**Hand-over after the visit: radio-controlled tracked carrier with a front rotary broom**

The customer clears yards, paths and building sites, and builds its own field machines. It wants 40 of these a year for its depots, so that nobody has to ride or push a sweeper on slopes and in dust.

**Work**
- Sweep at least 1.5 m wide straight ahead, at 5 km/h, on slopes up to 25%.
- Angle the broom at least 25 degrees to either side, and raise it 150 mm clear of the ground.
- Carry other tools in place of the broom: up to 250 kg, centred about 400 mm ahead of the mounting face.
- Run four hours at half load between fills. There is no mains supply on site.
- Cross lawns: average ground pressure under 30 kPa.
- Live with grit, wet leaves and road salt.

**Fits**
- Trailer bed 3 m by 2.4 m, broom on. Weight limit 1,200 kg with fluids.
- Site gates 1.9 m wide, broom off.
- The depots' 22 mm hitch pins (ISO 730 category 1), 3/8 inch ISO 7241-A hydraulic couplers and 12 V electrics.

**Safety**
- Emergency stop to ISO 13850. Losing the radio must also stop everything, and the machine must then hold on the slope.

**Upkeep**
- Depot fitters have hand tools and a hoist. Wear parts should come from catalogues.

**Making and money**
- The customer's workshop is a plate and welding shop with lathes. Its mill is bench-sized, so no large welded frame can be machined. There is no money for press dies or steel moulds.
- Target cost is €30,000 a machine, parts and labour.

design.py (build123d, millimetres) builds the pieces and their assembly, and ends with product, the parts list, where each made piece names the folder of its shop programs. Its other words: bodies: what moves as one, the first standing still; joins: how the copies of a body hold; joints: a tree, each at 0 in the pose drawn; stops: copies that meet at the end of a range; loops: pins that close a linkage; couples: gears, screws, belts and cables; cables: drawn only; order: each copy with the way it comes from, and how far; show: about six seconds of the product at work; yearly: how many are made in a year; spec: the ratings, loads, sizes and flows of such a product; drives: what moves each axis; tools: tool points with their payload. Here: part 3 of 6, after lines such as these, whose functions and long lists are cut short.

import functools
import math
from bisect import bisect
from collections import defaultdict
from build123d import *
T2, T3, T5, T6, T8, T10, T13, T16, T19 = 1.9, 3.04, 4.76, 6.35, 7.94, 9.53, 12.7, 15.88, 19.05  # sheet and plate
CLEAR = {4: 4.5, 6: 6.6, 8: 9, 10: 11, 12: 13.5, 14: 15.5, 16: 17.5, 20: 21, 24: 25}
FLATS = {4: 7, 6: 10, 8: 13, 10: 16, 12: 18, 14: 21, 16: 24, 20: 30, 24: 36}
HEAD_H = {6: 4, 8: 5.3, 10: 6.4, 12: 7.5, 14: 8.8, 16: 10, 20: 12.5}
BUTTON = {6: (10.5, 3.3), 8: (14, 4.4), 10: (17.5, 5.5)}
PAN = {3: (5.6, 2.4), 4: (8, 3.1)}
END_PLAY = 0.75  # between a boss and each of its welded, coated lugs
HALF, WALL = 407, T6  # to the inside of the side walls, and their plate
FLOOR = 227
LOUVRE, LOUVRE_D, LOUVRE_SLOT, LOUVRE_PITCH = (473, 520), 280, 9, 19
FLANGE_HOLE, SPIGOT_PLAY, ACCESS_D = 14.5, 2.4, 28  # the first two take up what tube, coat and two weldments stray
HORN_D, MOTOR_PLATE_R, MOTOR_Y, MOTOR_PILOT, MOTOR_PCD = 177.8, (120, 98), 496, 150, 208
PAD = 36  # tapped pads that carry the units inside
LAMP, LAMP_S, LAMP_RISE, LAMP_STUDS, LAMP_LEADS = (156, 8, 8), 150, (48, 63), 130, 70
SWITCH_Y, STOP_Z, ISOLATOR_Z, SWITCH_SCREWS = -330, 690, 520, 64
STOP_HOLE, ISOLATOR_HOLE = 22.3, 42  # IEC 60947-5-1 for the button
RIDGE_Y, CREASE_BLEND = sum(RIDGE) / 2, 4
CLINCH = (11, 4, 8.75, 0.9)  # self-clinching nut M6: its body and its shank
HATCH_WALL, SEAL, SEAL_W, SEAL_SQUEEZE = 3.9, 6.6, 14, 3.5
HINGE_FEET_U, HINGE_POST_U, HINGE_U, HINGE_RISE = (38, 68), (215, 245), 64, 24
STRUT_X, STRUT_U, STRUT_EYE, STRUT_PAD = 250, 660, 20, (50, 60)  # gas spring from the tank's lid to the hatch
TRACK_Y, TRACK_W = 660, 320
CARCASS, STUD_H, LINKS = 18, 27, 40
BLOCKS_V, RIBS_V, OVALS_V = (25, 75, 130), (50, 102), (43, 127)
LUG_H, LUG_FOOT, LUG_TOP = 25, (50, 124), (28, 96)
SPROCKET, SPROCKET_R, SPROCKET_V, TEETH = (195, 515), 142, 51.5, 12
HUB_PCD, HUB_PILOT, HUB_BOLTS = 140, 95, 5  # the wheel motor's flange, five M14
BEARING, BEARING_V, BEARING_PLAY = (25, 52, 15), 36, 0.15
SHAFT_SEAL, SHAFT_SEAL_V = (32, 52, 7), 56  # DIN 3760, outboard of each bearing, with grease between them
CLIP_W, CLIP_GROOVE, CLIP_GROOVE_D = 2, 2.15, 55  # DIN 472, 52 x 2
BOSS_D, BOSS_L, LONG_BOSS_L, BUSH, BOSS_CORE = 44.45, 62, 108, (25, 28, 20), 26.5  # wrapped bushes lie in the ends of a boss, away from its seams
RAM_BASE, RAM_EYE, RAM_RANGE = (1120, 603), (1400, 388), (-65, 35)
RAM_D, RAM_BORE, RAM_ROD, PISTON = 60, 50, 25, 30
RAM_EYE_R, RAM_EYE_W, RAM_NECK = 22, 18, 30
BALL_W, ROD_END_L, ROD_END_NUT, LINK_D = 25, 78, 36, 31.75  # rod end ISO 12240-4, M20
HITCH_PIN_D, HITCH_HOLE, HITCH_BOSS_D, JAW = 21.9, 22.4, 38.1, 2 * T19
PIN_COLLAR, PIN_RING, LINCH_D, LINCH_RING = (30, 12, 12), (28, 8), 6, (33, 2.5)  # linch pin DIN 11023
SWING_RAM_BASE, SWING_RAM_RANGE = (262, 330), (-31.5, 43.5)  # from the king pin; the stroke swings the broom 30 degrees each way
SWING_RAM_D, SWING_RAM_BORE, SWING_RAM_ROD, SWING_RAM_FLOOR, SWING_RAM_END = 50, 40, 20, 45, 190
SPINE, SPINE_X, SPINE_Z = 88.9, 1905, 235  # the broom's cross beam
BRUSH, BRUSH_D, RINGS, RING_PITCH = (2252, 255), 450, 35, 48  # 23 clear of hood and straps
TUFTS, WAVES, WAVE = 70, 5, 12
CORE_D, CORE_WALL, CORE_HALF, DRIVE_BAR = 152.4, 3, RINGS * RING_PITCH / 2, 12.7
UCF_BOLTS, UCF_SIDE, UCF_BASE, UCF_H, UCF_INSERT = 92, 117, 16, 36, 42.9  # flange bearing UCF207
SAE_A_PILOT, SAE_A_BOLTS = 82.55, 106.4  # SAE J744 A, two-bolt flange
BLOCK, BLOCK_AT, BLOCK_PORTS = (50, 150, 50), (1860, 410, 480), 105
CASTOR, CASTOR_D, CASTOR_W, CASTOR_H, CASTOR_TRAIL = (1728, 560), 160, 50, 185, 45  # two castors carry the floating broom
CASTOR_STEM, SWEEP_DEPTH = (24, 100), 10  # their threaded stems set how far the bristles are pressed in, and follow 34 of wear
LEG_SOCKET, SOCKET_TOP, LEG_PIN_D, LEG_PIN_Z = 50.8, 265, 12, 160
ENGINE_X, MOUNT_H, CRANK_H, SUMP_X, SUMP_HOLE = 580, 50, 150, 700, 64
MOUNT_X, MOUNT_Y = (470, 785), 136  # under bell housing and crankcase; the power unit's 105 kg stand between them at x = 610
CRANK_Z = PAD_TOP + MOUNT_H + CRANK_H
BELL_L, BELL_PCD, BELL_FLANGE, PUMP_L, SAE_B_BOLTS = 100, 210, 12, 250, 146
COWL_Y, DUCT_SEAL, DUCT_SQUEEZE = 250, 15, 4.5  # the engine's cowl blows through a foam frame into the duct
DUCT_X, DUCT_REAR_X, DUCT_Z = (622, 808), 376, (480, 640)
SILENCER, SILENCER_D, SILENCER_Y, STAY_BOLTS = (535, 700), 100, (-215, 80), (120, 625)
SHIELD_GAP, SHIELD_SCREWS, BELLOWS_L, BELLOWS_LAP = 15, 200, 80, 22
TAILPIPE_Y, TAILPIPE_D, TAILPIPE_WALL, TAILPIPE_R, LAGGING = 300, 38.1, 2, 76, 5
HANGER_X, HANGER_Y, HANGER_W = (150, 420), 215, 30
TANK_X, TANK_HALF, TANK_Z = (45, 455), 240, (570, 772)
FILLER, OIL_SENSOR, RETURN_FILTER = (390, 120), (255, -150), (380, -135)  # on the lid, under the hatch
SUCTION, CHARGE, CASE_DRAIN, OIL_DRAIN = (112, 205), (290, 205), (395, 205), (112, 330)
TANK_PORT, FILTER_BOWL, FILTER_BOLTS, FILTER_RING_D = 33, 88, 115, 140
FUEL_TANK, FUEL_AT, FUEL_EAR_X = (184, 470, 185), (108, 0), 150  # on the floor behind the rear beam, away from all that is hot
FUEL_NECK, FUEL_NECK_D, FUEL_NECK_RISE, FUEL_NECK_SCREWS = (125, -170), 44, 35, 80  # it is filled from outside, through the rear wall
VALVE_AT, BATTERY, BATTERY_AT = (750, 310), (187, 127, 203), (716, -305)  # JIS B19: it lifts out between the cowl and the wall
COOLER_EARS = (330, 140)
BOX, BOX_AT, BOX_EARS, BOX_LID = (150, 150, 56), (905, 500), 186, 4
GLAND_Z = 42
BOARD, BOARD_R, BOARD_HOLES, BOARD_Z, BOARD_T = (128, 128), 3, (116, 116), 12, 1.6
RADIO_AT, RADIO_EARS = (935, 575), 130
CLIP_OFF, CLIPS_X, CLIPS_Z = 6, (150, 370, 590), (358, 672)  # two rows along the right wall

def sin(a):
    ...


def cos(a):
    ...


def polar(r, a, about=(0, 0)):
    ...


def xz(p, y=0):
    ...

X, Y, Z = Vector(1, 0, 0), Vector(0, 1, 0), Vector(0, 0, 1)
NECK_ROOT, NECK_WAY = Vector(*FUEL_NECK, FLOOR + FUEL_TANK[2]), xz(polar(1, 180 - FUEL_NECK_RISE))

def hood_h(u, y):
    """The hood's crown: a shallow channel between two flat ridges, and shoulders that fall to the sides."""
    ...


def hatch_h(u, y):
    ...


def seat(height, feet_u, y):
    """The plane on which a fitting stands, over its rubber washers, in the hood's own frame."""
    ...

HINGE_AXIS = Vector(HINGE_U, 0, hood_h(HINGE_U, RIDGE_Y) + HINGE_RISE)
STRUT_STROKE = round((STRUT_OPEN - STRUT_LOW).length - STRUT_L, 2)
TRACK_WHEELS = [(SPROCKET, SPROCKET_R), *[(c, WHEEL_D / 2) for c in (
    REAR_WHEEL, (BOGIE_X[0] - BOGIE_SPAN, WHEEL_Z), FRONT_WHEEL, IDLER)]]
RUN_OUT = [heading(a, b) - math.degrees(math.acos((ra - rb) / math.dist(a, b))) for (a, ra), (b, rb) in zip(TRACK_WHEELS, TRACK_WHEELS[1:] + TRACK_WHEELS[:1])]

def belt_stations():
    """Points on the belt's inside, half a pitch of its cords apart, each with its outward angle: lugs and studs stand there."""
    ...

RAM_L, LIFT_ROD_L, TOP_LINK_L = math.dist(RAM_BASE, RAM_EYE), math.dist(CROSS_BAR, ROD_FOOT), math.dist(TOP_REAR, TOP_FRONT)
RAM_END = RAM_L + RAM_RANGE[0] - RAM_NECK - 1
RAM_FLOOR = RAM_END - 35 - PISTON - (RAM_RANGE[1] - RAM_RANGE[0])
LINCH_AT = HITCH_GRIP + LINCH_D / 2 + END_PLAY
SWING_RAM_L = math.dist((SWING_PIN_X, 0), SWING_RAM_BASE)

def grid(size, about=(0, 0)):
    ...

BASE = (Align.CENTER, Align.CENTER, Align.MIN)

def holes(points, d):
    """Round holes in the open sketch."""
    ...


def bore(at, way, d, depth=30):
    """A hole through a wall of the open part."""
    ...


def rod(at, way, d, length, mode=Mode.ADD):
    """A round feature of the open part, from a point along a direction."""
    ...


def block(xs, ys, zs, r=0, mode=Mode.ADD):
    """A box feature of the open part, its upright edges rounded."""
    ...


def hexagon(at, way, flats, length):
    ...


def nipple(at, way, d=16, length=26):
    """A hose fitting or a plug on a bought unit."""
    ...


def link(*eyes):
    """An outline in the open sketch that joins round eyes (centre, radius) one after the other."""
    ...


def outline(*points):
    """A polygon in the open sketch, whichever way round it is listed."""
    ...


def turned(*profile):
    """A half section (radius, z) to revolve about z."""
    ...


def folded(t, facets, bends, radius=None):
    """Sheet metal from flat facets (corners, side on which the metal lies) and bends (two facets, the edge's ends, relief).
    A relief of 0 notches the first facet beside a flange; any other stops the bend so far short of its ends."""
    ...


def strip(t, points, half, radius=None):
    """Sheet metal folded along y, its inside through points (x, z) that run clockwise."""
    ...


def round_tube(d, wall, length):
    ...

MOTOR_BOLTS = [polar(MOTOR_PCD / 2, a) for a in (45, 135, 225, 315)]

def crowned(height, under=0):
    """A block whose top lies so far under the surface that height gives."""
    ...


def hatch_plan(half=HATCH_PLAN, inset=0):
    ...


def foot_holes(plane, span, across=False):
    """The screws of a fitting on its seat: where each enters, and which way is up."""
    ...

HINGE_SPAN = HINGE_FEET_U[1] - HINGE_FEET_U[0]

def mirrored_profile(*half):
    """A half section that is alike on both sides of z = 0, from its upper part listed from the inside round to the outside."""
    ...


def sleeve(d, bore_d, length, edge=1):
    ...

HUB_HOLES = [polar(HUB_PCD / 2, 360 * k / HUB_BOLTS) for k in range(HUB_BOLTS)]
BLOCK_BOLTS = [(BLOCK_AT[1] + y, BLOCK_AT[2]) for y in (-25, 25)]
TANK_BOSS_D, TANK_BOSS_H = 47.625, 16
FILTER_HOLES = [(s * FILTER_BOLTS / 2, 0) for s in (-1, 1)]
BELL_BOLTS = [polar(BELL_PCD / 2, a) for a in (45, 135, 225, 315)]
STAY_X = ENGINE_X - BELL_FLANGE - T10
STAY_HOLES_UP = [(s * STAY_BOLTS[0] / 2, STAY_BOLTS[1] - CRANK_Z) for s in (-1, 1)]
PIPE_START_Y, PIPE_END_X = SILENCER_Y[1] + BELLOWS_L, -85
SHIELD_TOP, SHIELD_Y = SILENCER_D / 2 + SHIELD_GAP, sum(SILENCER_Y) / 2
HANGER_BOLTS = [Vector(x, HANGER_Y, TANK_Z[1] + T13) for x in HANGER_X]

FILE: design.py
def exhaust_run(d, bore_d, start_y, end_x):
    """A tube along the exhaust's way, from the bellows' outlet as origin."""
    side = TAILPIPE_Y - PIPE_START_Y
    with BuildPart() as part:
        with BuildLine():
            FilletPolyline((0, start_y, 0), (0, side, 0), (end_x - SILENCER[0], side, 0), radius=TAILPIPE_R)
        with BuildSketch(Plane.XZ.offset(-start_y)):
            Circle(d / 2)
            Circle(bore_d / 2, mode=Mode.SUBTRACT)
        sweep()
    return part.part


def make_tailpipe():
    """Leads from the bellows round the oil tank and out through the rear cover."""
    return exhaust_run(TAILPIPE_D, TAILPIPE_D - 2 * TAILPIPE_WALL, 0, PIPE_END_X)


def make_pipe_hanger():
    """Two of them, welded on the tailpipe, hang it from the oil tank's lid."""
    reach, drop = TAILPIPE_Y - HANGER_Y + T5 / 2, HANGER_BOLTS[0].Z - SILENCER[1] - TAILPIPE_D / 2
    with BuildPart() as part:
        add(strip(T5, [(-PAD / 2, 0), (reach - T5, 0), (reach - T5, -drop)], HANGER_W / 2))
        bore(Vector(), Z, CLEAR[8])
    return part.part


def make_heat_shield():
    """Keeps the heat of silencer and bellows from the oil tank, the hatch, the wiring and a hand."""
    rear, front, low = -SILENCER_D / 2 - 11, 55, -35
    right, left = SILENCER_Y[0] - SHIELD_GAP, PIPE_START_Y + SHIELD_GAP
    edge = lambda x, z: [Vector(x, right + 8, z), Vector(x, left, z)]
    top_rear, top_front, end = edge(rear, SHIELD_TOP), edge(front, SHIELD_TOP), [Vector(x, right, SHIELD_TOP) for x in (rear + 10, front - 10)]
    facets = [([Vector(rear, right, SHIELD_TOP), Vector(front, right, SHIELD_TOP), top_front[1], top_rear[1]], Z), ([*top_rear, *edge(rear, low)[::-1]], -X),
              ([*top_front, *edge(front + 25, SHIELD_TOP - 25)[::-1]], Vector(1, 0, 1).normalized()), ([*end, *[Vector(p.X, p.Y, -SILENCER_D / 2) for p in end[::-1]]], -Y)]
    with BuildPart() as part:
        add(folded(T2, facets, [(0, 1, *top_rear, 0), (0, 2, *top_front, 0), (0, 3, *end, 0)]))
        for s in (-1, 1):
            bore(Vector(0, SHIELD_Y + s * SHIELD_SCREWS / 2, SHIELD_TOP), Z, CLEAR[6], 10)
    return part.part


def make_control_board():
    with BuildPart() as part:
        with BuildSketch():
            RectangleRounded(*BOARD, BOARD_R)
            holes(grid(BOARD_HOLES), 3.2)
        extrude(amount=BOARD_T)
    return part.part


# ================================================================ bought: fasteners and bearings
def make_bolt(d, length):
    with BuildPart() as part:
        hexagon((0, 0, 0), Z, FLATS[d], HEAD_H[d])
        rod((0, 0, 0), -Z, d, length)
    return part.part


def make_screw(d, length):
    """Button head from M6."""
    head, high = {**BUTTON, **PAN}[d]
    with BuildPart() as part:
        revolve(turned((0, -length), (d / 2, -length), (d / 2, 0), (head / 2, 0), (head / 2, high * 0.2), (head * 0.4, high * 0.65), (head * 0.22, high), (0, high)), Axis.Z)
    return part.part


def make_nut(d, high, collar=0, dome=False):
    with BuildPart() as part:
        hexagon((0, 0, 0), Z, FLATS[d], high)
        if collar:
            with Locations((0, 0, high)):
                Cone(FLATS[d] * 0.47, FLATS[d] * (0.25 if dome else 0.4), collar, align=BASE)
        rod((0, 0, 0), Z, d, 1.2 * d if dome else high + collar, Mode.SUBTRACT)
    return part.part


def make_ring(d, bore_d, high):
    return round_tube(d, (d - bore_d) / 2, high)


def make_race(d, bore_d):
    return sleeve(d, bore_d, BEARING[2], 0.3)


def make_shaft_seal():
    return make_ring(SHAFT_SEAL[1] + 0.3, SHAFT_SEAL[0], SHAFT_SEAL[2])


def make_blanking_plug():
    """Snaps into a side wall from inside, and closes the driver's way to a flange bolt"""
    r = ACCESS_D / 2
    with BuildPart() as part:
        revolve(turned((0, -2), (r + 3, -2), (r + 3, 0), (r, 0), (r, WALL), (r + 0.8, WALL), (r - 1, WALL + 3), (r - 3, WALL + 3), (r - 3, 0), (0, 0)), Axis.Z)
    return part.part


def make_tie_rod():
    with BuildPart() as part:
        rod((0, 0, 0), -Z, 8, TIE_ROD)
    return part.part


def make_clinch_nut():
    body, high, shank, deep = CLINCH
    with BuildPart() as part:
        revolve(turned((3, -deep), (shank / 2, -deep), (shank / 2, 0), (body / 2, 0), (body / 2, high), (3, high)), Axis.Z)
    return part.part


def make_circlip():
    with BuildPart() as part:
        with BuildSketch():
            Circle(CLIP_GROOVE_D / 2)
            holes([(0, 0)], 46)
            with Locations((25, 0)):
                Rectangle(12, 10, mode=Mode.SUBTRACT)
        extrude(amount=CLIP_W)
    return part.part


def make_hitch_pin():
    """Pulled by its ring; a flat on its collar lies against a keeper, and a linch pin crosses its tip."""
    r, (collar, high, flat), (ring, wire), tip = HITCH_PIN_D / 2, PIN_COLLAR, PIN_RING, LINCH_AT + 12
    with BuildPart() as part:
        revolve(turned((0, -high), (collar / 2 - 4, -high), (collar / 2, 4 - high), (collar / 2, 0), (r, 0), (r, tip - 5), (r - 3, tip), (0, tip)), Axis.Z)
        block((-collar, collar), (flat, collar), (-high, 0), mode=Mode.SUBTRACT)
        with Locations((0, 0, -high - ring / 2 + 1)):
            Torus(ring / 2, wire / 2, rotation=(90, 0, 0))
        bore(Z * LINCH_AT, Y, LINCH_D + 0.4)
    return part.part


LINCH_RING_AT = Vector(0, (LINCH_RING[0] - LINCH_RING[1] - HITCH_PIN_D) / 2 - 0.02, 4.5)


def make_linch_pin():
    (ring, wire), head = LINCH_RING, HITCH_PIN_D / 2 + 0.05
    with BuildPart() as part:
        rod(Y * head, -Y, LINCH_D, 32)
        block((-4, 4), (head, head + 14), (-LINCH_D / 2, 8.5))
        bore(LINCH_RING_AT + Y * (ring / 2 - 0.25), X, wire + 0.7)
    return part.part


def make_linch_ring():
    """Sprung in the linch pin's head, it snaps down over the hitch pin's tip."""
    with BuildPart() as part:
        with Locations(LINCH_RING_AT):
            Torus(LINCH_RING[0] / 2, LINCH_RING[1] / 2)
    return part.part


def make_rod_end():
    with BuildPart() as part:
        rod((0, -9, 0), Y, 50, 18)
        block((-12, 12), (-9, 9), (-31, -18))
        rod((0, 0, -28), -Z, 20, ROD_END_L - 28)
        Sphere(17.55, mode=Mode.SUBTRACT)
    return part.part


def make_rod_end_ball():
    with BuildPart() as part:
        Sphere(17.45, rotation=(90, 0, 0))
        Box(40, BALL_W, 40, mode=Mode.INTERSECT)
        bore(Vector(), Y, 20, 40)
    return part.part


# ================================================================ bought: track belt, motors, ram, brush
def taper(plane, foot, crown, high):
    """A tapered block that stands on a plane."""
    (a, b), (c, d) = foot, crown
    corner = Plane(plane.from_local_coords((-a / 2, b / 2, 0)), x_dir=plane.x_dir, z_dir=-plane.y_dir)
    return Solid.make_wedge(a, high, b, (a - c) / 2, (b - d) / 2, (a + c) / 2, (b + d) / 2, corner)


def stud(plane, foot, crown, high, v=0, sunk=3):
    """A rubber block on the belt."""
    return taper(plane.shift_origin(plane.from_local_coords((0, v))).offset(-sunk), foot, crown, high + sunk)


def oval(plane, high, v):
    """An oval stud, which stands across the belt."""
    foot = Plane(plane.from_local_coords((0, v, -3)), x_dir=plane.y_dir, z_dir=plane.z_dir)
    return Solid.extrude(Face(Wire(Edge.make_ellipse(21, 9, foot))), plane.z_dir * (high + 3))


def make_track_belt():
    """Corded rubber; rows of six blocks alternate with rows of four oval studs, and a drive lug lies under each row of blocks."""
    with BuildPart() as part:
        with BuildSketch():
            for extra, mode in ((CARCASS, Mode.ADD), (0, Mode.SUBTRACT)):
                with BuildLine():
                    for k, (centre, r) in enumerate(TRACK_WHEELS):
                        following, r2 = TRACK_WHEELS[(k + 1) % len(TRACK_WHEELS)]
                        ThreePointArc(*[polar(r + extra, RUN_OUT[k - 1] + f * ((RUN_OUT[k] - RUN_OUT[k - 1]) % 360), centre) for f in (0, 0.5, 1)])
                        Line(polar(r + extra, RUN_OUT[k], centre), polar(r2 + extra, RUN_OUT[k], following))
                make_face(mode=mode)
        extrude(amount=TRACK_W / 2, both=True)
    tread = []
    for k, (point, a) in enumerate(belt_stations()):
        out, along = Vector(*polar(1, a)), Vector(*polar(1, a + 90))
        plane = Plane(Vector(*point) + out * CARCASS, x_dir=along, z_dir=out)
        high = STUD_H - (0.5 if abs(a % 360 - 270) > 0.01 else 0)
        if k % 2:
            tread += [oval(plane, high, side * v) for v in OVALS_V for side in (-1, 1)]
        else:
            tread += [stud(plane, (36, 38), (22, 25), high, side * v, 4) for v in BLOCKS_V for side in (-1, 1)]
            tread += [stud(plane, (52, 11), (6, 3), high - 7, side * v, 5) for v in RIBS_V for side in (-1, 1)]
            tread.append(stud(Plane(Vector(*point), x_dir=along, z_dir=-out), LUG_FOOT, LUG_TOP, LUG_H, 0, 2))
    return part.part.fuse(*tread)


MOTOR_FLANGE, MOTOR_REAR = 18, 190
MOTOR_OUT = TRACK_Y - SPROCKET_V - MOTOR_Y
MOTOR_PORTS = {"A": (-35, -30, 18), "B": (35, -30, 18), "brake": (35, 30, 8), "pickup": (-35, 30, 6)}


def make_wheel_motor():
    """Orbital motor with taper rollers in its nose and the spring brake at its rear"""
    with BuildPart() as part:
        revolve(turned((0, -MOTOR_REAR), (68, -MOTOR_REAR), (72, 4 - MOTOR_REAR), (72, -125), (64, -120), (64, -60), (72, -55), (72, -16),
                       (MOTOR_PILOT / 2, -15), (MOTOR_PILOT / 2, 0), (118, 0), (118, MOTOR_FLANGE), (68, MOTOR_FLANGE), (60, 64), (30.1, 64), (30.1, 10), (0, 10)), Axis.Z)
        for spot in MOTOR_BOLTS:
            bore(Vector(*spot, 9), Z, CLEAR[12])
        for x, y, d in MOTOR_PORTS.values():
            nipple((x, y, -MOTOR_REAR), -Z, d, 20)
    return part.part


def make_wheel_motor_hub():
    with BuildPart() as part:
        revolve(turned((0, 10.2), (30, 10.2), (30, 65), (55, 65), (55, MOTOR_OUT - 18), (85, MOTOR_OUT - 18), (85, MOTOR_OUT), (HUB_PILOT / 2, MOTOR_OUT),
                       (HUB_PILOT / 2, MOTOR_OUT + 9), (HUB_PILOT / 2 - 1, MOTOR_OUT + 10), (0, MOTOR_OUT + 10)), Axis.Z)
        for spot in HUB_HOLES:
            rod((*spot, MOTOR_OUT), -Z, 14, 18, Mode.SUBTRACT)
    return part.part


RAM_PORT, RAM_BOSS, ELBOW_PORT = (-46, 36, RAM_FLOOR + 10), Vector(-28, 30, RAM_END - 44), Vector(0, 40, -66)


def make_ram_barrel():
    with BuildPart() as part:
        rod((0, -LONG_BOSS_L / 2, 0), Y, 48, LONG_BOSS_L)
        rod((0, 0, 0), Z, 40, 40)
        rod((0, 0, 34), Z, RAM_D, RAM_END - 41)
        rod((0, 0, RAM_END), -Z, RAM_D - 8, 7)  # gland ring
        block((-58, -20), (-12, 12), (RAM_FLOOR - 2, RAM_FLOOR + 22))
        nipple(Vector(RAM_PORT) - Y * 26, Y, 14)
        rod(RAM_BOSS, -Y, 26, RAM_BOSS.Y)
        rod(RAM_BOSS, -Y, 18, 12, Mode.SUBTRACT)
        rod((0, 0, RAM_FLOOR), Z, RAM_BORE, RAM_END - 35 - RAM_FLOOR, Mode.SUBTRACT)
        rod((0, 0, RAM_END), -Z, RAM_ROD + 0.1, 40, Mode.SUBTRACT)
        bore(Vector(), Y, 25.05, 120)
    return part.part


def make_ram_elbow():
    """An adjustable elbow on the rod side, with the nut and ferrule of its hose."""
    corner = Y * ELBOW_PORT.Y
    with BuildPart() as part:
        rod((0, -10, 0), Y, 18, 40)
        hexagon((0, 0, 0), Y, 24, 9)
        hexagon((0, 14, 0), Y, 22, 13)
        block((-10, 10), (corner.Y - 12, corner.Y + 10), (-10, 10), 3)
        rod(corner, -Z, 15, 36)
        hexagon(corner - Z * 15, -Z, 22, 15)
        rod(ELBOW_PORT, Z, 19, 32)
    return part.part


def make_ram_rod():
    piston = RAM_FLOOR - RAM_RANGE[0]
    with BuildPart() as part:
        rod((0, 0, piston), Z, RAM_BORE - 0.1, PISTON)
        rod((0, 0, piston), Z, RAM_ROD, RAM_L - piston - RAM_NECK)
        rod((0, 0, RAM_L), -Z, RAM_EYE_W - 0.5, RAM_NECK)
        rod((0, -RAM_EYE_W / 2, RAM_L), Y, 2 * RAM_EYE_R, RAM_EYE_W)
        bore(Vector(0, 0, RAM_L), Y, HITCH_PIN_D + 0.2)
    return part.part


SWING_RAM_PORTS = [Vector(s * 14, 54, SWING_RAM_FLOOR + 5) for s in (-1, 1)]


def make_swing_barrel():
    """Its lock valve has both ports at the base"""
    stroke = SWING_RAM_RANGE[1] - SWING_RAM_RANGE[0]
    with BuildPart() as part:
        rod((0, -BALL_W / 2, 0), Y, 40, BALL_W)
        block((-16, 16), (-BALL_W / 2, BALL_W / 2), (0, 34))
        rod((0, 0, 32), Z, SWING_RAM_D, SWING_RAM_END - 32)
        block((-28, 28), (12, 30), (36, 66))
        for at in SWING_RAM_PORTS:
            nipple(at - Y * 26, Y, 15)
        rod((0, 0, SWING_RAM_FLOOR), Z, SWING_RAM_BORE, PISTON + stroke, Mode.SUBTRACT)
        rod((0, 0, SWING_RAM_END), -Z, SWING_RAM_ROD + 0.1, 60, Mode.SUBTRACT)
        bore(Vector(), Y, 20.05)
    return part.part


def make_swing_rod():
    piston, wide = SWING_RAM_FLOOR - SWING_RAM_RANGE[0], SPINE - 4 * END_PLAY
    with BuildPart() as part:
        rod((0, 0, piston), Z, SWING_RAM_BORE - 0.1, PISTON)
        rod((0, 0, piston), Z, SWING_RAM_ROD, SWING_RAM_L - piston - 8)
        rod((0, -wide / 2, SWING_RAM_L), Y, 40, wide)
        bore(Vector(0, 0, SWING_RAM_L), Y, 25.05, 100)
    return part.part


CASTOR_AXLE = (-CASTOR_TRAIL, CASTOR_D / 2 - CASTOR_H)


def make_castor_stem():
    with BuildPart() as part:
        rod((0, 0, 0), Z, *CASTOR_STEM)
        hexagon((0, 0, 0), Z, FLATS[CASTOR_STEM[0]], 8)
        rod((0, 0, 0), -Z, 76, 10)
        rod((0, 0, 0), -Z, 30, 22)
        rod((0, 0, -18.1), -Z, 40, 3.9)
    return part.part


def make_castor_fork():
    half = CASTOR_W / 2 + 3
    with BuildPart() as part:
        block((-42, 36), (-half - 5, half + 5), (-18, -10.1), 4)
        for y in (-half, half + 5):
            with BuildSketch(Plane.XZ.offset(-y)):
                outline((-36, -14), (30, -14), polar(16, -35, CASTOR_AXLE), polar(16, 165, CASTOR_AXLE))
                with Locations(CASTOR_AXLE):
                    Circle(16)
            extrude(amount=5)
        rod(xz(CASTOR_AXLE, -half), Y, 19.95, 2 * half)
        bore(Vector(0, 0, -14), Z, 30.1, 10)
    return part.part


def make_castor_wheel():
    r, half = CASTOR_D / 2, CASTOR_W / 2
    with BuildPart() as part:
        revolve(mirrored_profile((10, half + 2.8), (22, half + 2.8), (26, 10), (r - 26, 10), (r - 22, half), (r - 6, half), (r, half - 6)), Axis.Z)
    return part.part


def make_bristle_ring():
    root, tip, tufts = CORE_D / 2 + 13, BRUSH_D / 2 - 0.5, []
    with BuildPart() as part:
        with BuildSketch(Plane.XY.offset(-RING_PITCH / 2)):
            Circle(root + 3)
            holes([(0, 0)], CORE_D + 1)
            Rectangle(CORE_D + 2 * T6 + 2, DRIVE_BAR + 0.8, mode=Mode.SUBTRACT)
        extrude(amount=RING_PITCH)
    for k in range(TUFTS):
        a = 360 * k / TUFTS
        out, sway = Vector(*polar(1, a)), WAVE * sin(WAVES * a)
        tufts.append(taper(Plane(out * root + Z * sway, x_dir=Z, z_dir=out), (16, 7), (23, 17), tip - root))
    return part.part.fuse(*tufts)


def make_brush_bearing():
    corners = grid((UCF_BOLTS, UCF_BOLTS))
    with BuildPart() as part:
        block((-UCF_SIDE / 2, UCF_SIDE / 2), (-UCF_SIDE / 2, UCF_SIDE / 2), (0, UCF_BASE), 12)
        with Locations((0, 0, UCF_BASE)):
            Cone(50, 44, UCF_H - UCF_BASE - 1, align=BASE)
        bore(Vector(), Z, 47.2, 100)
        for spot in corners:
            bore(Vector(*spot), Z, 14, 40)
    return part.part


BRUSH_MOTOR_PORTS = [(-74, y, 76) for y in (-20, 20)]


def make_brush_motor():
    """Orbital motor on an SAE A flange"""
    with BuildPart() as part:
        with BuildSketch():
            link(((-SAE_A_BOLTS / 2, 0), 14), ((0, 0), 48), ((SAE_A_BOLTS / 2, 0), 14))
            holes([(s * SAE_A_BOLTS / 2, 0) for s in (-1, 1)], 11)
        extrude(amount=14)
        rod((0, 0, -6), Z, SAE_A_PILOT, 100)
        rod((0, 0, 94), Z, 96, 50)
        block((-48, 0), (-36, 36), (58, 94))
        for at in BRUSH_MOTOR_PORTS:
            nipple(Vector(at) + X * 26, -X, 17)
        rod((0, 0, -6), Z, 30.2, 40, Mode.SUBTRACT)
    return part.part


def make_brush_motor_shaft():
    with BuildPart() as part:
        rod((0, 0, 33.8), -Z, 30, 45.8 - 0.3)
        rod((0, 0, 0), -Z, 24.98, 56)
        block((8, 15.5), (-3.98, 3.98), (-52, -16))
    return part.part


BLOCK_TOP_PORTS = [Vector(0, s * BLOCK_PORTS / 2, BLOCK[2] / 2 + 62) for s in (-1, 1)]
BLOCK_LOW_PORTS = [Vector(0, s * BLOCK_PORTS / 2, -BLOCK[2] / 2 - 26) for s in (-1, 1)]


def make_relief_block():
    with BuildPart() as part:
        Box(*BLOCK)
        for at in BLOCK_TOP_PORTS:
            nipple(at - Z * 62, Z, 19, 62)
        for at in BLOCK_LOW_PORTS:
            nipple(at + Z * 26, -Z, 17)
        nipple((0, -BLOCK[1] / 2, -5), -Y, 16, 45)
        hexagon(BLOCK_TOP_PORTS[0] - Z * 40, Z, 32, 30)  # check valve in the return line: a brush coupled the wrong way round stands still
        for y, z in BLOCK_BOLTS:
            rod((BLOCK[0] / 2, y - BLOCK_AT[1], 0), -X, 8, 18, Mode.SUBTRACT)
    return part.part


COUPLING_OUT, COUPLING_DROP, COUPLER_TAIL = 165, 62, 42


def coupler_stub(length):
    with BuildPart() as part:
        rod((0, 0, 0), -Z, 22, T16)
        rod((0, 0, 0), -Z, 19, COUPLER_TAIL)
        hexagon((0, 0, 0), Z, 24, 16)
        rod((0, 0, 0), Z, 21, length)
        hexagon((0, 0, 26), Z, 24, 24)
    return part.part


def coupler_socket(length):
    with BuildPart() as part:
        add(coupler_stub(length))
        rod((0, 0, 58), Z, 31, 28)
    return part.part


def make_spare_coupler():
    return coupler_socket(96)


def make_spare_plug():
    """The topmost coupler is a plug, so that a tool's two hoses can't be crossed."""
    with BuildPart() as part:
        add(coupler_stub(62))
        revolve(turned((0, 50), (12, 50), (12, 66), (8.6, 68), (8.6, 74), (7.2, 75), (7.2, 78), (8.6, 79), (8.6, 90), (7, 92), (0, 92)), Axis.Z)
    return part.part


def make_hose_coupler():
    """A socket with the broom's plug in it, and the elbow of its hose."""
    with BuildPart() as part:
        add(coupler_socket(COUPLING_OUT - 22))
        hexagon((0, 0, 94), Z, 24, 20)
        hexagon((0, 0, 120), Z, 24, 18)
        with BuildSketch(Plane.XY.offset(COUPLING_OUT - 22)):
            Circle(8)
        revolve(axis=Axis((22, 0, COUPLING_OUT - 22), Y), revolution_arc=90)
        rod((22, 0, COUPLING_OUT), X, 22, COUPLING_DROP - 22)
    return part.part


PLUNGER, PLUNGER_REACH, PLUNGER_STROKE = (24, 40), 14, 10  # the sleeve across and long, and how far its pin stands out


def make_plunger_sleeve():
    (d, long), pin_r = PLUNGER, LEG_PIN_D / 2 + 0.05
    with BuildPart() as part:
        revolve(turned((pin_r, 0), (d / 2, 0), (d / 2, long - 1), (d / 2 - 1, long), (pin_r, long), (pin_r, 20 + PLUNGER_STROKE), (9, 20 + PLUNGER_STROKE),
                       (9, 15), (pin_r, 15)), Axis.Z)
    return part.part

def make_plunger_pin():
    r, long = LEG_PIN_D / 2, PLUNGER[1]
    with BuildPart() as part:
        revolve(turned((0, -PLUNGER_REACH), (r - 2, -PLUNGER_REACH), (r, 3 - PLUNGER_REACH), (r, 15), (8.8, 15), (8.8, 20), (r, 20), (r, long + 1),
                       (9, long + 1), (9, long + 22), (0, long + 22)), Axis.Z)
        rod((-28, 0, long + 13), X, 13, 56)
    return part.part


WRAP_HALF = 18


def make_wrapped_plug():
    with BuildPart() as part:
        rod((0, 0, 0), Z, 20, 34)
        for z, wide, high in ((30, 28, 28), (62, 40, 2 * WRAP_HALF), (108, 48, 2 * WRAP_HALF), (118, 38, 28)):
            with BuildSketch(Plane.XY.offset(z)):
                RectangleRounded(wide, high, 12)
        loft(ruled=True)
    return part.part


# ================================================================ bought: power unit
ENGINE_FEET = [(MOUNT_X[1] - ENGINE_X, y) for y in (-MOUNT_Y, MOUNT_Y)]
BELL_FEET = [Vector(-CRANK_H, y, ENGINE_X - MOUNT_X[0]) for y in (-MOUNT_Y, MOUNT_Y)]
SILENCER_BOLTS = [Vector(20, y, 215) for y in (-42, 42)]
ENGINE_ENDS = {"starter": ((-60, -216, 25), -Y), "earth": ((215, -146, -10), -Y), "plug": ((275, -152, 30), -Y), "alternator": ((275, -152, -40), -Y),
               "fuel": ((22, 146, -14), Y), "leak-off": ((22, 146, 12), Y)}
MOUTH = [(DUCT_X[0] - ENGINE_X, DUCT_X[1] - ENGINE_X), (DUCT_Z[0] - CRANK_Z, DUCT_Z[1] - CRANK_Z)]


def mouth(grow, ys, mode=Mode.ADD):
    """A box feature of the open part round the outlet of the engine's cowl."""
    (x0, x1), (z0, z1) = MOUTH
    block((x0 - grow, x1 + grow), ys, (z0 - grow, z1 + grow), mode=mode)


def make_engine():
    """Air-cooled V-twin; its output face is the origin. Its fan draws at the front, and a cowl gathers the air behind both cylinders and leads it to the left."""
    (x0, x1), (z0, z1) = MOUTH
    with BuildPart() as part:
        with BuildSketch(Plane.YZ.offset(x0)):
            outline((-234, 125), (-234, 165), (-195, z1), (COWL_Y, z1), (COWL_Y, z0), (-150, z0))
        extrude(amount=x1 - x0)
        mouth(8, (COWL_Y - 3, COWL_Y))
        mouth(-4, (130, COWL_Y), Mode.SUBTRACT)
        block((0, 235), (-120, 120), (-CRANK_H + 8, 110), 12)
        for x, y in ENGINE_FEET:
            block((x - 24, x + 24), sorted((y * 0.7, y * 1.16)), (-CRANK_H, 20 - CRANK_H))
        for side in (-1, 1):
            way = Vector(0, side * sin(45), cos(45))
            foot = Vector(132 + side * 12, 0, 0)
            rod(foot, way, 104, 250)
            for k in range(6):
                rod(foot + way * (160 + 13 * k), way, 140, 5)
            rod(foot + way * 238, way, 122, 36)
        hexagon((SUMP_X - ENGINE_X, 0, 10 - CRANK_H), -Z, 19, 12)  # oil drain plug
        rod((235, 0, 0), X, 256, 85)
        block((235, 305), (-130, 130), (0, 190), 20)
        rod((320, 0, 0), X, 170, 18)
        block((0, 40), (-125, 125), (150, 215), 6)  # exhaust manifold
        block((10, 200), (-50, 50), (105, 190))
        rod((130, 0, 190), Z, 70, 34)
        block((60, 300), (-105, 105), (222, 292), 35)  # air cleaner
        block((2, 50), (-190, -110), (-10, 60))
        rod((-110, -156, 25), X, 72, 115)  # starter
        for at, way in ENGINE_ENDS.values():
            nipple(Vector(at) - way * 30, way, 10, 30)
        for x, y in ENGINE_FEET:
            rod((x, y, -CRANK_H), Z, 10, 20, Mode.SUBTRACT)
        for y, z in BELL_BOLTS:
            rod((0, y, z), X, 10, 24, Mode.SUBTRACT)
        for at in SILENCER_BOLTS:
            rod(at, -Z, 8, 20, Mode.SUBTRACT)
        rod((0, 0, 0), X, 146.1, 5, Mode.SUBTRACT)
    return part.part


def make_duct_seal():
    with BuildPart() as part:
        mouth(8, (COWL_Y, COWL_Y + DUCT_SEAL))
        mouth(-6, (COWL_Y, COWL_Y + DUCT_SEAL), Mode.SUBTRACT)
    return part.part


def make_engine_mount():
    with BuildPart() as part:
        revolve(turned((0, 14), (5, 14), (5, 0), (25, 0), (25, 3), (21, MOUNT_H / 2), (25, MOUNT_H - 3), (25, MOUNT_H), (5, MOUNT_H), (5, MOUNT_H + 18), (0, MOUNT_H + 18)), Axis.Z)
    return part.part


def make_bell_housing():
    """With the flexible coupling inside, an SAE B face for the pumps, and the foot for the rear mounts. Its z points rearward."""
    with BuildPart() as part:
        revolve(turned((66, -4), (73, -4), (73, 0), (118, 0), (118, BELL_FLANGE), (88, BELL_FLANGE), (84, BELL_L - 22), (90, BELL_L - 22), (90, BELL_L),
                       (50.85, BELL_L), (50.85, BELL_L - 22), (66, BELL_L - 28)), Axis.Z)
        block((-CRANK_H, -72), (-45, 45), (BELL_L - 40, BELL_L - 2))
        block((-CRANK_H, 30 - CRANK_H), (-MOUNT_Y - 24, MOUNT_Y + 24), (BELL_L - 40, BELL_FEET[0].Z + 24))
        for at in BELL_FEET:
            rod(at, X, 10, 20, Mode.SUBTRACT)
        for spot in BELL_BOLTS:
            bore(Vector(*spot), Z, CLEAR[10], 26)
        for s in (-1, 1):
            rod((0, s * SAE_B_BOLTS / 2, BELL_L), -Z, 12, 22, Mode.SUBTRACT)
    return part.part


HOSE, PILOT_HOSE, SUCTION_HOSE, CHARGE_HOSE = 18, 8, 35, 24  # outside; the last two have bores of 25 and 16
# Pumps: x up, y to the left, z rearward. Each travel section has two elbows that look rearward.
PUMP_PORTS = {(side, name): Vector(x, side * y, z) for side, z in ((-1, 110), (1, 130)) for name, x, y in (("upper", 42, 92), ("lower", -42, 128))}
PUMP_PLUG, PUMP_FEED, PUMP_DRAIN = Vector(88, -50, 150), *[Vector(88, 56, ENGINE_X - BELL_L - x) for x, _ in (CHARGE, CASE_DRAIN)]


def make_travel_pump():
    with BuildPart() as part:
        with BuildSketch():
            link(((0, -SAE_B_BOLTS / 2), 15), ((0, 0), 62), ((0, SAE_B_BOLTS / 2), 15))
            holes([(0, s * SAE_B_BOLTS / 2) for s in (-1, 1)], CLEAR[12])
        extrude(amount=14)
        rod((0, 0, -9), Z, 101.6, 50)
        block((-68, 68), (-57, 57), (40, PUMP_L), 16)
        block((60, 104), (-30, 30), (50, 225), 6)  # the four control coils
        for at in PUMP_PORTS.values():
            block((at.X - 15, at.X + 15), sorted((at.Y * 0.3, at.Y + math.copysign(15, at.Y))), (at.Z - 56, at.Z - 26))
            nipple(at - Z * 26, Z, 18)
        nipple(PUMP_PLUG + Y * 20, -Y, 10, 20)
        nipple(PUMP_FEED - Y * 26, Y, CHARGE_HOSE)
        nipple(PUMP_DRAIN - Y * 26, Y, 12)
        rod((0, 0, PUMP_L), -Z, SAE_A_PILOT + 0.05, 8, Mode.SUBTRACT)
        for s in (-1, 1):
            rod((s * SAE_A_BOLTS / 2, 0, PUMP_L), -Z, 10, 22, Mode.SUBTRACT)
    return part.part


GEAR_PUMP_PORTS = {"in": (Vector(0, 44, ENGINE_X - BELL_L - PUMP_L - SUCTION[0]), Y), "out": (Vector(0, 70, 55), Y)}


def make_gear_pump():
    with BuildPart() as part:
        with BuildSketch():
            link(((-SAE_A_BOLTS / 2, 0), 13), ((0, 0), 48), ((SAE_A_BOLTS / 2, 0), 13))
            holes([(s * SAE_A_BOLTS / 2, 0) for s in (-1, 1)], CLEAR[10])
        extrude(amount=12)
        rod((0, 0, -6), Z, SAE_A_PILOT, 10)
        block((-38, 38), (-44, 44), (12, 100), 18)
        block((-24, 24), (-24, 18), (100, GEAR_PUMP_PORTS["in"][0].Z + 24), 6)  # the inlet's flange elbow
        for (at, way), d in zip(GEAR_PUMP_PORTS.values(), (SUCTION_HOSE, HOSE)):
            nipple(at - way * 26, way, d)
    return part.part


SHIELD_BOSSES = [Vector(SILENCER[0] - ENGINE_X, SHIELD_Y + s * SHIELD_SCREWS / 2, SILENCER[1] + SHIELD_TOP - CRANK_Z) for s in (-1, 1)]


def make_silencer():
    """Its origin is the engine's. A lug under it is bolted to its stay."""
    x, z = SILENCER[0] - ENGINE_X, SILENCER[1] - CRANK_Z
    with BuildPart() as part:
        rod((x, SILENCER_Y[0], z), Y, SILENCER_D, SILENCER_Y[1] - SILENCER_Y[0])
        rod((x, SILENCER_Y[1], z), Y, TAILPIPE_D, BELLOWS_LAP + 4)
        rod((x, SILENCER_Y[1], z), Y, TAILPIPE_D - 2 * TAILPIPE_WALL, BELLOWS_LAP + 4, Mode.SUBTRACT)
        for at in SHIELD_BOSSES:
            rod(at, -Z, 16, SHIELD_GAP + 3)
            rod(at, -Z, 6, 12, Mode.SUBTRACT)
        block((2, 38), (-56, 56), (215, 221), 8)
        rod((20, 0, 220), Z, 34, z - 220 + 19)
        rod((20, 0, z), -X, 32, 20 - x)
        block((STAY_X - ENGINE_X - 6, STAY_X - ENGINE_X), (-76, 76), (STAY_HOLES_UP[0][1] - 14, z - 30))
        for at in SILENCER_BOLTS:
            bore(at, Z, CLEAR[8])
        for spot in STAY_HOLES_UP:
            bore(Vector(STAY_X - ENGINE_X, *spot), X, CLEAR[8], 14)
    return part.part


def make_exhaust_bellows():
    """Lets the engine move on its mounts; a band clamp holds its sleeve on the silencer's outlet."""
    r, wall, waves = TAILPIPE_D / 2, TAILPIPE_WALL, range(BELLOWS_LAP + 10, BELLOWS_L - 10, 8)
    with BuildPart() as part:
        revolve(turned((r, 4), (r + wall, 4), (r + wall, 7), (r + 5, 7), (r + 5, BELLOWS_LAP), (r + wall, BELLOWS_LAP),
                       *[p for z in waves for p in ((r + wall, z), (r + 8, z + 3), (r + wall, z + 6))], (r, BELLOWS_L - 8), (r, BELLOWS_L), (r - wall, BELLOWS_L),
                       (r - wall, BELLOWS_LAP + 8), (r, BELLOWS_LAP + 6)), Axis.Z)
    return part.part


def make_exhaust_wrap():
    with BuildPart() as part:
        add(exhaust_run(TAILPIPE_D + 2 * LAGGING, TAILPIPE_D, 12, 15))
        for x in HANGER_X:
            with Locations((x - SILENCER[0], TAILPIPE_Y - PIPE_START_Y, TAILPIPE_D / 2)):
                Box(HANGER_W + 10, T5 + 10, 4 * LAGGING, mode=Mode.SUBTRACT)
    return part.part


COOLER_PORTS = {"in": (Vector(60, -125, 121), Z), "out": (Vector(LOUVRE[0] - RETURN_FILTER[0], 171, 60), Y), "fan": (Vector(-10, -125, 111), Z)}


def make_oil_cooler():
    """The fan looks out through the round louvre. x rearward, y up, z into the hull."""
    with BuildPart() as part:
        block((-145, 145), (-145, 145), (0, 95), 8)
        for x, y in grid(COOLER_EARS):
            block(sorted((x * 0.8, x + math.copysign(14, x))), (y - 14, y + 14), (0, 5))
            bore(Vector(x, y, 0), Z, CLEAR[8])
        rod((0, 0, 0), Z, 262, 40, Mode.SUBTRACT)
        rod((0, 0, 2), Z, 84, 40)
        for k in range(7):
            with Locations(Location(polar(82, 360 * k / 7) + (24,), 360 * k / 7) * Rot(25, 0, 0)):
                Box(88, 52, 3)
        for name, (at, way) in COOLER_PORTS.items():
            nipple(at - way * 26, way, 8 if name == "fan" else HOSE)
    return part.part


VALVE_EARS = [(45, -72), (-45, 72)]
VALVE_FRONT = {name: Vector(106, y, z) for name, y, z in (("ram A", -38, 92), ("ram B", -38, 130), ("tool 3", 0, 92), ("tool 2", 0, 130), ("tool 1", 38, 92), ("tool 0", 38, 130))}
VALVE_REAR = {name: Vector(-106, y, z) for name, y, z in (("P", -122, 128), ("T", -122, 88), ("brake L", -88, 128), ("brake R", -88, 96))}
VALVE_PLUG = Vector(60, -75, 175)


def make_valve_block():
    with BuildPart() as part:
        block((-80, 80), (-56, 56), (0, 150))
        block((-80, -46), (-138, -56), (70, 146))
        for x, y in VALVE_EARS:
            block((x - 16, x + 16), sorted((y * 0.7, y + math.copysign(14, y))), (0, 8))
            bore(Vector(x, y, 0), Z, CLEAR[8])
        block((-76, 76), (-55, 50), (150, 190), 6)  # the coils' junction box
        for x in (-57, -19, 19, 57):
            for y in (-24, 24):
                rod((x, y, 190), Z, 34, 42)
        for at in VALVE_FRONT.values():
            nipple(at - X * 26, X, 16)
        for name, at in VALVE_REAR.items():
            nipple(at + X * 26, -X, 8 if "brake" in name else 18)
        nipple(VALVE_PLUG + Y * 20, -Y, 10, 20)
    return part.part


FUEL_EARS = [(FUEL_EAR_X - FUEL_AT[0], s * (FUEL_TANK[1] / 2 + PAD / 2 + 1)) for s in (-1, 1)]
FUEL_PORTS = [Vector(66, FUEL_TANK[1] / 2 + 20, z) for z in (125, 150)]
NECK_STUB, NECK_HOSE, NECK_START, HOSE_CLIP_W = 68, (42, 117), 91, 12  # along the filler, from the tank's top


def make_fuel_tank():
    """A saddle in its top clears the gear pump."""
    x, y, z = FUEL_TANK
    with BuildPart() as part:
        block((-x / 2, x / 2), (-y / 2, y / 2), (0, z), 22)
        fillet(part.faces().sort_by(Axis.Z)[-1].edges(), 18)
        block((-x, x), (-70, 70), (z - 35, z), mode=Mode.SUBTRACT)
        for ex, ey in FUEL_EARS:
            block((ex - 16, ex + 16), sorted((ey * 0.9, ey + math.copysign(14, ey))), (T13, T13 + 8))
            bore(Vector(ex, ey, T13), Z, CLEAR[8])
        rod(NECK_ROOT - Vector(*FUEL_AT, FLOOR) - NECK_WAY * 35, NECK_WAY, FUEL_NECK_D, NECK_STUB + 35)
        for at in FUEL_PORTS:
            nipple(at - Y * 24, Y, PILOT_HOSE, 24)
    return part.part


def make_filler_hose():
    """Its bore is 1 under the stubs'."""
    return round_tube(FUEL_NECK_D + 8, 4.5, NECK_HOSE[1] - NECK_HOSE[0])


def make_hose_clip():
    with BuildPart() as part:
        add(round_tube(FUEL_NECK_D + 9.4, 0.8, HOSE_CLIP_W))
        block((FUEL_NECK_D / 2 + 4.3, FUEL_NECK_D / 2 + 14), (-11, 11), (0, HOSE_CLIP_W))
        hexagon((FUEL_NECK_D / 2 + 10, 11, HOSE_CLIP_W / 2), Y, 7, 6)
    return part.part


def make_filler_neck():
    """Its flange lies on the outside of the rear wall, and its origin is the wall's middle."""
    start, out = NECK_START - (NECK_ROOT.X + T6 / 2) / -NECK_WAY.X, 38
    with BuildPart() as part:
        rod(NECK_WAY * start, NECK_WAY, FUEL_NECK_D, out - start)
        rod(NECK_WAY * out, NECK_WAY, 64, 24)  # the cap
        with BuildSketch(Plane.YZ.offset(-T6 / 2)):
            RectangleRounded(FUEL_NECK_SCREWS + 22, 86, 12)
            holes([(s * FUEL_NECK_SCREWS / 2, 0) for s in (-1, 1)], CLEAR[6])
        extrude(amount=-3)
        rod(NECK_WAY * start, NECK_WAY, FUEL_NECK_D - 4, out - start, Mode.SUBTRACT)
    return part.part


def tank_fitting(profile):
    """Screws into an M33 x 2 port."""
    with BuildPart() as part:
        revolve(turned((0, 1 - TANK_BOSS_H), (TANK_PORT / 2, 1 - TANK_BOSS_H), (TANK_PORT / 2, 0), *profile), Axis.Z)
    return part.part


FILTER_PORT, FILTER_DEPTH = Vector(0, -70, 26), 150


def make_return_filter():
    """Its bowl ends under the oil; its element lifts out from above, and none is spilt."""
    r = FILTER_BOWL / 2
    with BuildPart() as part:
        revolve(turned((0, -FILTER_DEPTH), (r - 8, -FILTER_DEPTH), (r, 8 - FILTER_DEPTH), (r, 42), (r + 2, 42), (r + 2, 50), (0, 50)), Axis.Z)
        with BuildSketch():
            link((FILTER_HOLES[0], 12), ((0, 0), r + 8), (FILTER_HOLES[1], 12))
            holes(FILTER_HOLES, CLEAR[8])
        extrude(amount=10)
        hexagon((0, 0, 50), Z, 24, 10)
        nipple(FILTER_PORT + Y * 30, -Y, HOSE, 30)
    return part.part


def make_filler_cap():
    return tank_fitting([(22, 0), (22, 8), (30, 10), (30, 32), (24, 38), (0, 38)])


SENSOR_PORT = Vector(38, 0, 12)


def make_oil_sensor():
    with BuildPart() as part:
        add(tank_fitting([(22, 0), (22, 22), (0, 22)]))
        rod((0, 0, 0), -Z, 12, 130)
        nipple(SENSOR_PORT - X * 20, X, 6, 20)
    return part.part


SUCTION_DROP = TANK_Z[0] - TANK_BOSS_H - CRANK_Z
SUCTION_PORTS = {"pump": (Vector(0, 44, SUCTION_DROP), Y), "drain": (Vector(0, -44, SUCTION_DROP), -Y)}


def make_suction_tee():
    """A strainer and a shut-off valve of bore 25; the branch empties the tank."""
    with BuildPart() as part:
        add(tank_fitting([(22, 0), (22, 30), (28, 36), (28, 70), (22, 76), (22, SUCTION_DROP + 22), (0, SUCTION_DROP + 22)]))
        block((-40, -26), (-7, 7), (46, 60))
        block((-40, -36), (-9, 9), (46, 115))  # the valve's lever
        for (at, way), d in zip(SUCTION_PORTS.values(), (SUCTION_HOSE, 14)):
            nipple(at - way * 30, way, d, 30)
    return part.part


ELBOW_OUTLET = Vector(0, 44, SUCTION_DROP - PUMP_DRAIN.X)


def tank_elbow(hose):
    with BuildPart() as part:
        add(tank_fitting([(22, 0), (22, 44), (0, 44)]))
        nipple(ELBOW_OUTLET - Y * 26, Y, hose)
    return part.part


def make_charge_elbow():
    return tank_elbow(CHARGE_HOSE)


def make_drain_elbow():
    return tank_elbow(12)


DRAIN_TOP = 26


def make_drain_plug():
    """Ends the tank's drain hose in the floor; its plug is undone from below."""
    with BuildPart() as part:
        rod((0, 0, 0), -Z, 18, T6 + 2)
        hexagon((0, 0, -T6 - 2), -Z, 14, 8)
        hexagon((0, 0, 0), Z, 27, 10)
        rod((0, 0, 0), Z, 16, DRAIN_TOP)
    return part.part


# ================================================================ bought: electrics and fittings
TIE_ROD = 225
BATTERY_POSTS = {"+": Vector(-70, 38, BATTERY[2] + 9), "-": Vector(70, 38, BATTERY[2] + 9)}


def make_battery():
    x, y, z = BATTERY
    with BuildPart() as part:
        block((-x / 2, x / 2), (-y / 2, y / 2), (0, z), 6)
        chamfer(part.faces().sort_by(Axis.Z)[0].edges(), 3)
        for at in BATTERY_POSTS.values():
            rod((at.X, at.Y, z), Z, 26, 18)
    return part.part


# Glands of the control box: x rearward, y up; each faces its socket on the board.
GLANDS = {"supply": (1, 0, -22), "engine": (1, 0, 28), "stop": (0, 1, 38), "oil": (0, 1, 14), "radio": (0, 1, -12), "lamp R": (-1, 0, 22), "lamp L": (-1, 0, -22),
          "pumps": (0, -1, 38), "pickup R": (0, -1, 14), "pickup L": (0, -1, -10), "valves": (0, -1, -36)}
LID_SCREWS = grid((BOX[0] - 11, BOX[1] - 11))


def gland(name):
    """Where a cable crosses the box's wall, and which way is out."""
    i, j, along = GLANDS[name]
    return Vector(i * BOX[0] / 2 if i else along, j * BOX[1] / 2 if j else along, GLAND_Z), Vector(i, j, 0)


def socket(name):
    at, way = gland(name)
    return at - way * 22 - Z * (GLAND_Z - BOARD_Z - BOARD_T)


def make_control_box():
    x, y, z = BOX
    with BuildPart() as part:
        block((-x / 2, x / 2), (-y / 2, y / 2), (0, z), 6)
        block((3 - x / 2, x / 2 - 3), (3 - y / 2, y / 2 - 3), (3, z), 3, Mode.SUBTRACT)
        block((-BOX_EARS / 2 - 12, BOX_EARS / 2 + 12), (-14, 14), (0, 3))
        for spot in LID_SCREWS:
            rod((*spot, 3), Z, 9, z - 3)
            rod((*spot, z), -Z, 4, 12, Mode.SUBTRACT)
        for spot in grid(BOARD_HOLES):
            rod((*spot, 3), Z, 7, BOARD_Z - 3)
            rod((*spot, BOARD_Z), -Z, 3, 8, Mode.SUBTRACT)
        for s in (-1, 1):
            bore(Vector(s * BOX_EARS / 2, 0, 0), Z, CLEAR[8])
        for name in GLANDS:
            at, way = gland(name)
            rod(at, way, 17, 16)
            bore(at + way * 6, way, 9, 24)
    return part.part


def make_control_lid():
    with BuildPart() as part:
        with BuildSketch():
            RectangleRounded(BOX[0], BOX[1], 6)
            holes(LID_SCREWS, CLEAR[4])
        extrude(amount=BOX_LID)
    return part.part


RADIO_PLUG = Vector(-64, 22, 28)


def make_receiver():
    with BuildPart() as part:
        block((-48, 48), (-35, 35), (0, 38), 6)
        block((-RADIO_EARS / 2 - 12, RADIO_EARS / 2 + 12), (-12, 12), (0, 3))
        rod((25, 30, 26), Y, 10, 110)  # the aerial stands under the plastic hood
        nipple(RADIO_PLUG + X * 18, -X, 8, 18)
        for s in (-1, 1):
            bore(Vector(s * RADIO_EARS / 2, 0, 0), Z, CLEAR[8])
    return part.part


# The switches stand in the tail: x to the left, y up, z into the hull.
STOP_END = Vector(0, -42, 36)
ISOLATOR_ENDS = {"in": Vector(-16, -42, 24), "starter": Vector(16, -42, 24), "box": Vector(-16, -42, 48), "fan": Vector(16, -42, 48), "alternator": Vector(0, -42, 48)}
STOP_THREAD, ISOLATOR_FLANGE = 14, 15


def make_stop_button():
    with BuildPart() as part:
        revolve(turned((0, STOP_THREAD), (11, STOP_THREAD), (11, -T2), (15, -T2), (15, -18), (20, -20), (20, -28), (12, -33), (0, -34)), Axis.Z)
    return part.part


def make_stop_contacts():
    """Its ring nut holds the button in the rear cover."""
    with BuildPart() as part:
        rod((0, 0, 0), Z, 32, 12)
        block((-18, 18), (-26, 20), (12, 52), 3)
        rod(STOP_END + Y * 16, -Y, 14, 16)
        rod((0, 0, 0), Z, 22, STOP_THREAD + 2, Mode.SUBTRACT)
    return part.part


def make_isolator():
    with BuildPart() as part:
        block((-44, 44), (-26, 26), (0, ISOLATOR_FLANGE), 8)
        block((-26, 26), (-26, 26), (ISOLATOR_FLANGE, 58), 5)
        rod((0, 0, 0), -Z, ISOLATOR_HOLE - 4, 16)
        block((-6, 6), (-17, 17), (-36, -16), 3)
        for at in ISOLATOR_ENDS.values():
            rod(at + Y * 16, -Y, 14, 16)
        for s in (-1, 1):
            rod((s * SWITCH_SCREWS / 2, 0, 0), Z, 6, ISOLATOR_FLANGE, Mode.SUBTRACT)
    return part.part


def make_cable_clip():
    with BuildPart() as part:
        block((-8, 8), (-12, 12), (0, 2))
        rod((-8, 0, CLIP_OFF), X, 10, 16)
        bore(Vector(0, 0, CLIP_OFF), X, 6.4)
    return part.part


LAMP_STUB, LAMP_STUD = 12, 9


def make_light_strip():
    with BuildPart() as part:
        block((-LAMP[0] / 2, LAMP[0] / 2), (-LAMP[1] / 2, LAMP[1] / 2), (0, LAMP[2]), 1.5)
        for s in (-1, 1):
            rod((s * LAMP_LEADS / 2, 0, 0), -Z, 6, LAMP_STUB)  # the lead's own grommet
            rod((s * LAMP_STUDS / 2, 0, 0), -Z, 4, LAMP_STUD)
    return part.part


def make_hatch_seal():
    """It stops the hatch rattling; the vents stay open."""
    with BuildPart() as part:
        extrude(hatch_plan(inset=0.5), amount=300)
        extrude(hatch_plan(inset=SEAL_W), amount=300, mode=Mode.SUBTRACT)
        add(crowned(hatch_h, HATCH_WALL - SEAL_SQUEEZE), mode=Mode.INTERSECT)
        add(crowned(hood_h), mode=Mode.SUBTRACT)
    return part.part


HINGE_FOOT, HINGE_POST = (seat(height, feet, RIDGE_Y).moved(Pos(0, -RIDGE_Y, 0)) for height, feet in ((hood_h, HINGE_FEET_U), (hatch_h, HINGE_POST_U)))
HINGE_KNUCKLE = (HINGE_AXIS.X, HINGE_AXIS.Z)
HINGE_TIP = tuple(HINGE_POST.from_local_coords((0, 0, 42)))[::2]


def hinge_foot(plane):
    with BuildPart() as part:
        with BuildSketch(plane):
            RectangleRounded(HINGE_SPAN + 18, 24, 5)
        extrude(amount=11)
        for at, way in foot_holes(plane, HINGE_SPAN):
            rod(at, way, 6, 9, Mode.SUBTRACT)
    return part.part


def make_hinge_base():
    """Built in the hood's frame."""
    with BuildPart() as part:
        add(hinge_foot(HINGE_FOOT))
        for y in (-5.2, 11.2):
            with BuildSketch(Plane.XZ.offset(-y)):
                link((tuple(HINGE_FOOT.from_local_coords((0, 0, 10)))[::2], 5), (HINGE_KNUCKLE, 9))
            extrude(amount=6)
        rod(HINGE_AXIS - Y * 6, Y, 7.9, 12)
    return part.part


def make_hinge_arm():
    with BuildPart() as part:
        add(hinge_foot(HINGE_POST))
        rod(HINGE_POST.from_local_coords((0, 0, 10)), HINGE_POST.z_dir, 18, 32)
        rod(xz(HINGE_TIP, -13), Y, 20, 26)
        with BuildSketch(Plane.XZ):
            link((HINGE_KNUCKLE, 7), (HINGE_TIP, 7))
            holes([HINGE_KNUCKLE], 8)
        extrude(amount=5, both=True)
    return part.part


STRUT_MOUTH = 110


def strut_fork(way):
    """A fork that stands on z = 0 of the open part."""
    for y in (-8.2, 4.2):
        block((-8, 8), (y, y + 4), sorted((way, way * (STRUT_EYE + 8))))
    rod((0, -5, way * STRUT_EYE), Y, 7.9, 10)


def make_strut_foot():
    with BuildPart() as part:
        hexagon((0, 0, 0), Z, 24, 5)
        rod((0, 0, 0), -Z, 8, 11)
        strut_fork(1)
    return part.part


def make_strut_pad():
    with BuildPart() as part:
        block((-STRUT_PAD[0] / 2, STRUT_PAD[0] / 2), (-STRUT_PAD[1] / 2, STRUT_PAD[1] / 2), (-3, 0), 8)
        strut_fork(-1)
    return part.part


def make_strut_rod():
    piston = STRUT_MOUTH + 25 + STRUT_STROKE
    with BuildPart() as part:
        rod((0, -4, 0), Y, 16, 8)
        rod((0, 0, 6), Z, 7.9, piston)
        rod((0, 0, piston), Z, 14.9, 12)
        bore(Vector(), Y, 8)
    return part.part
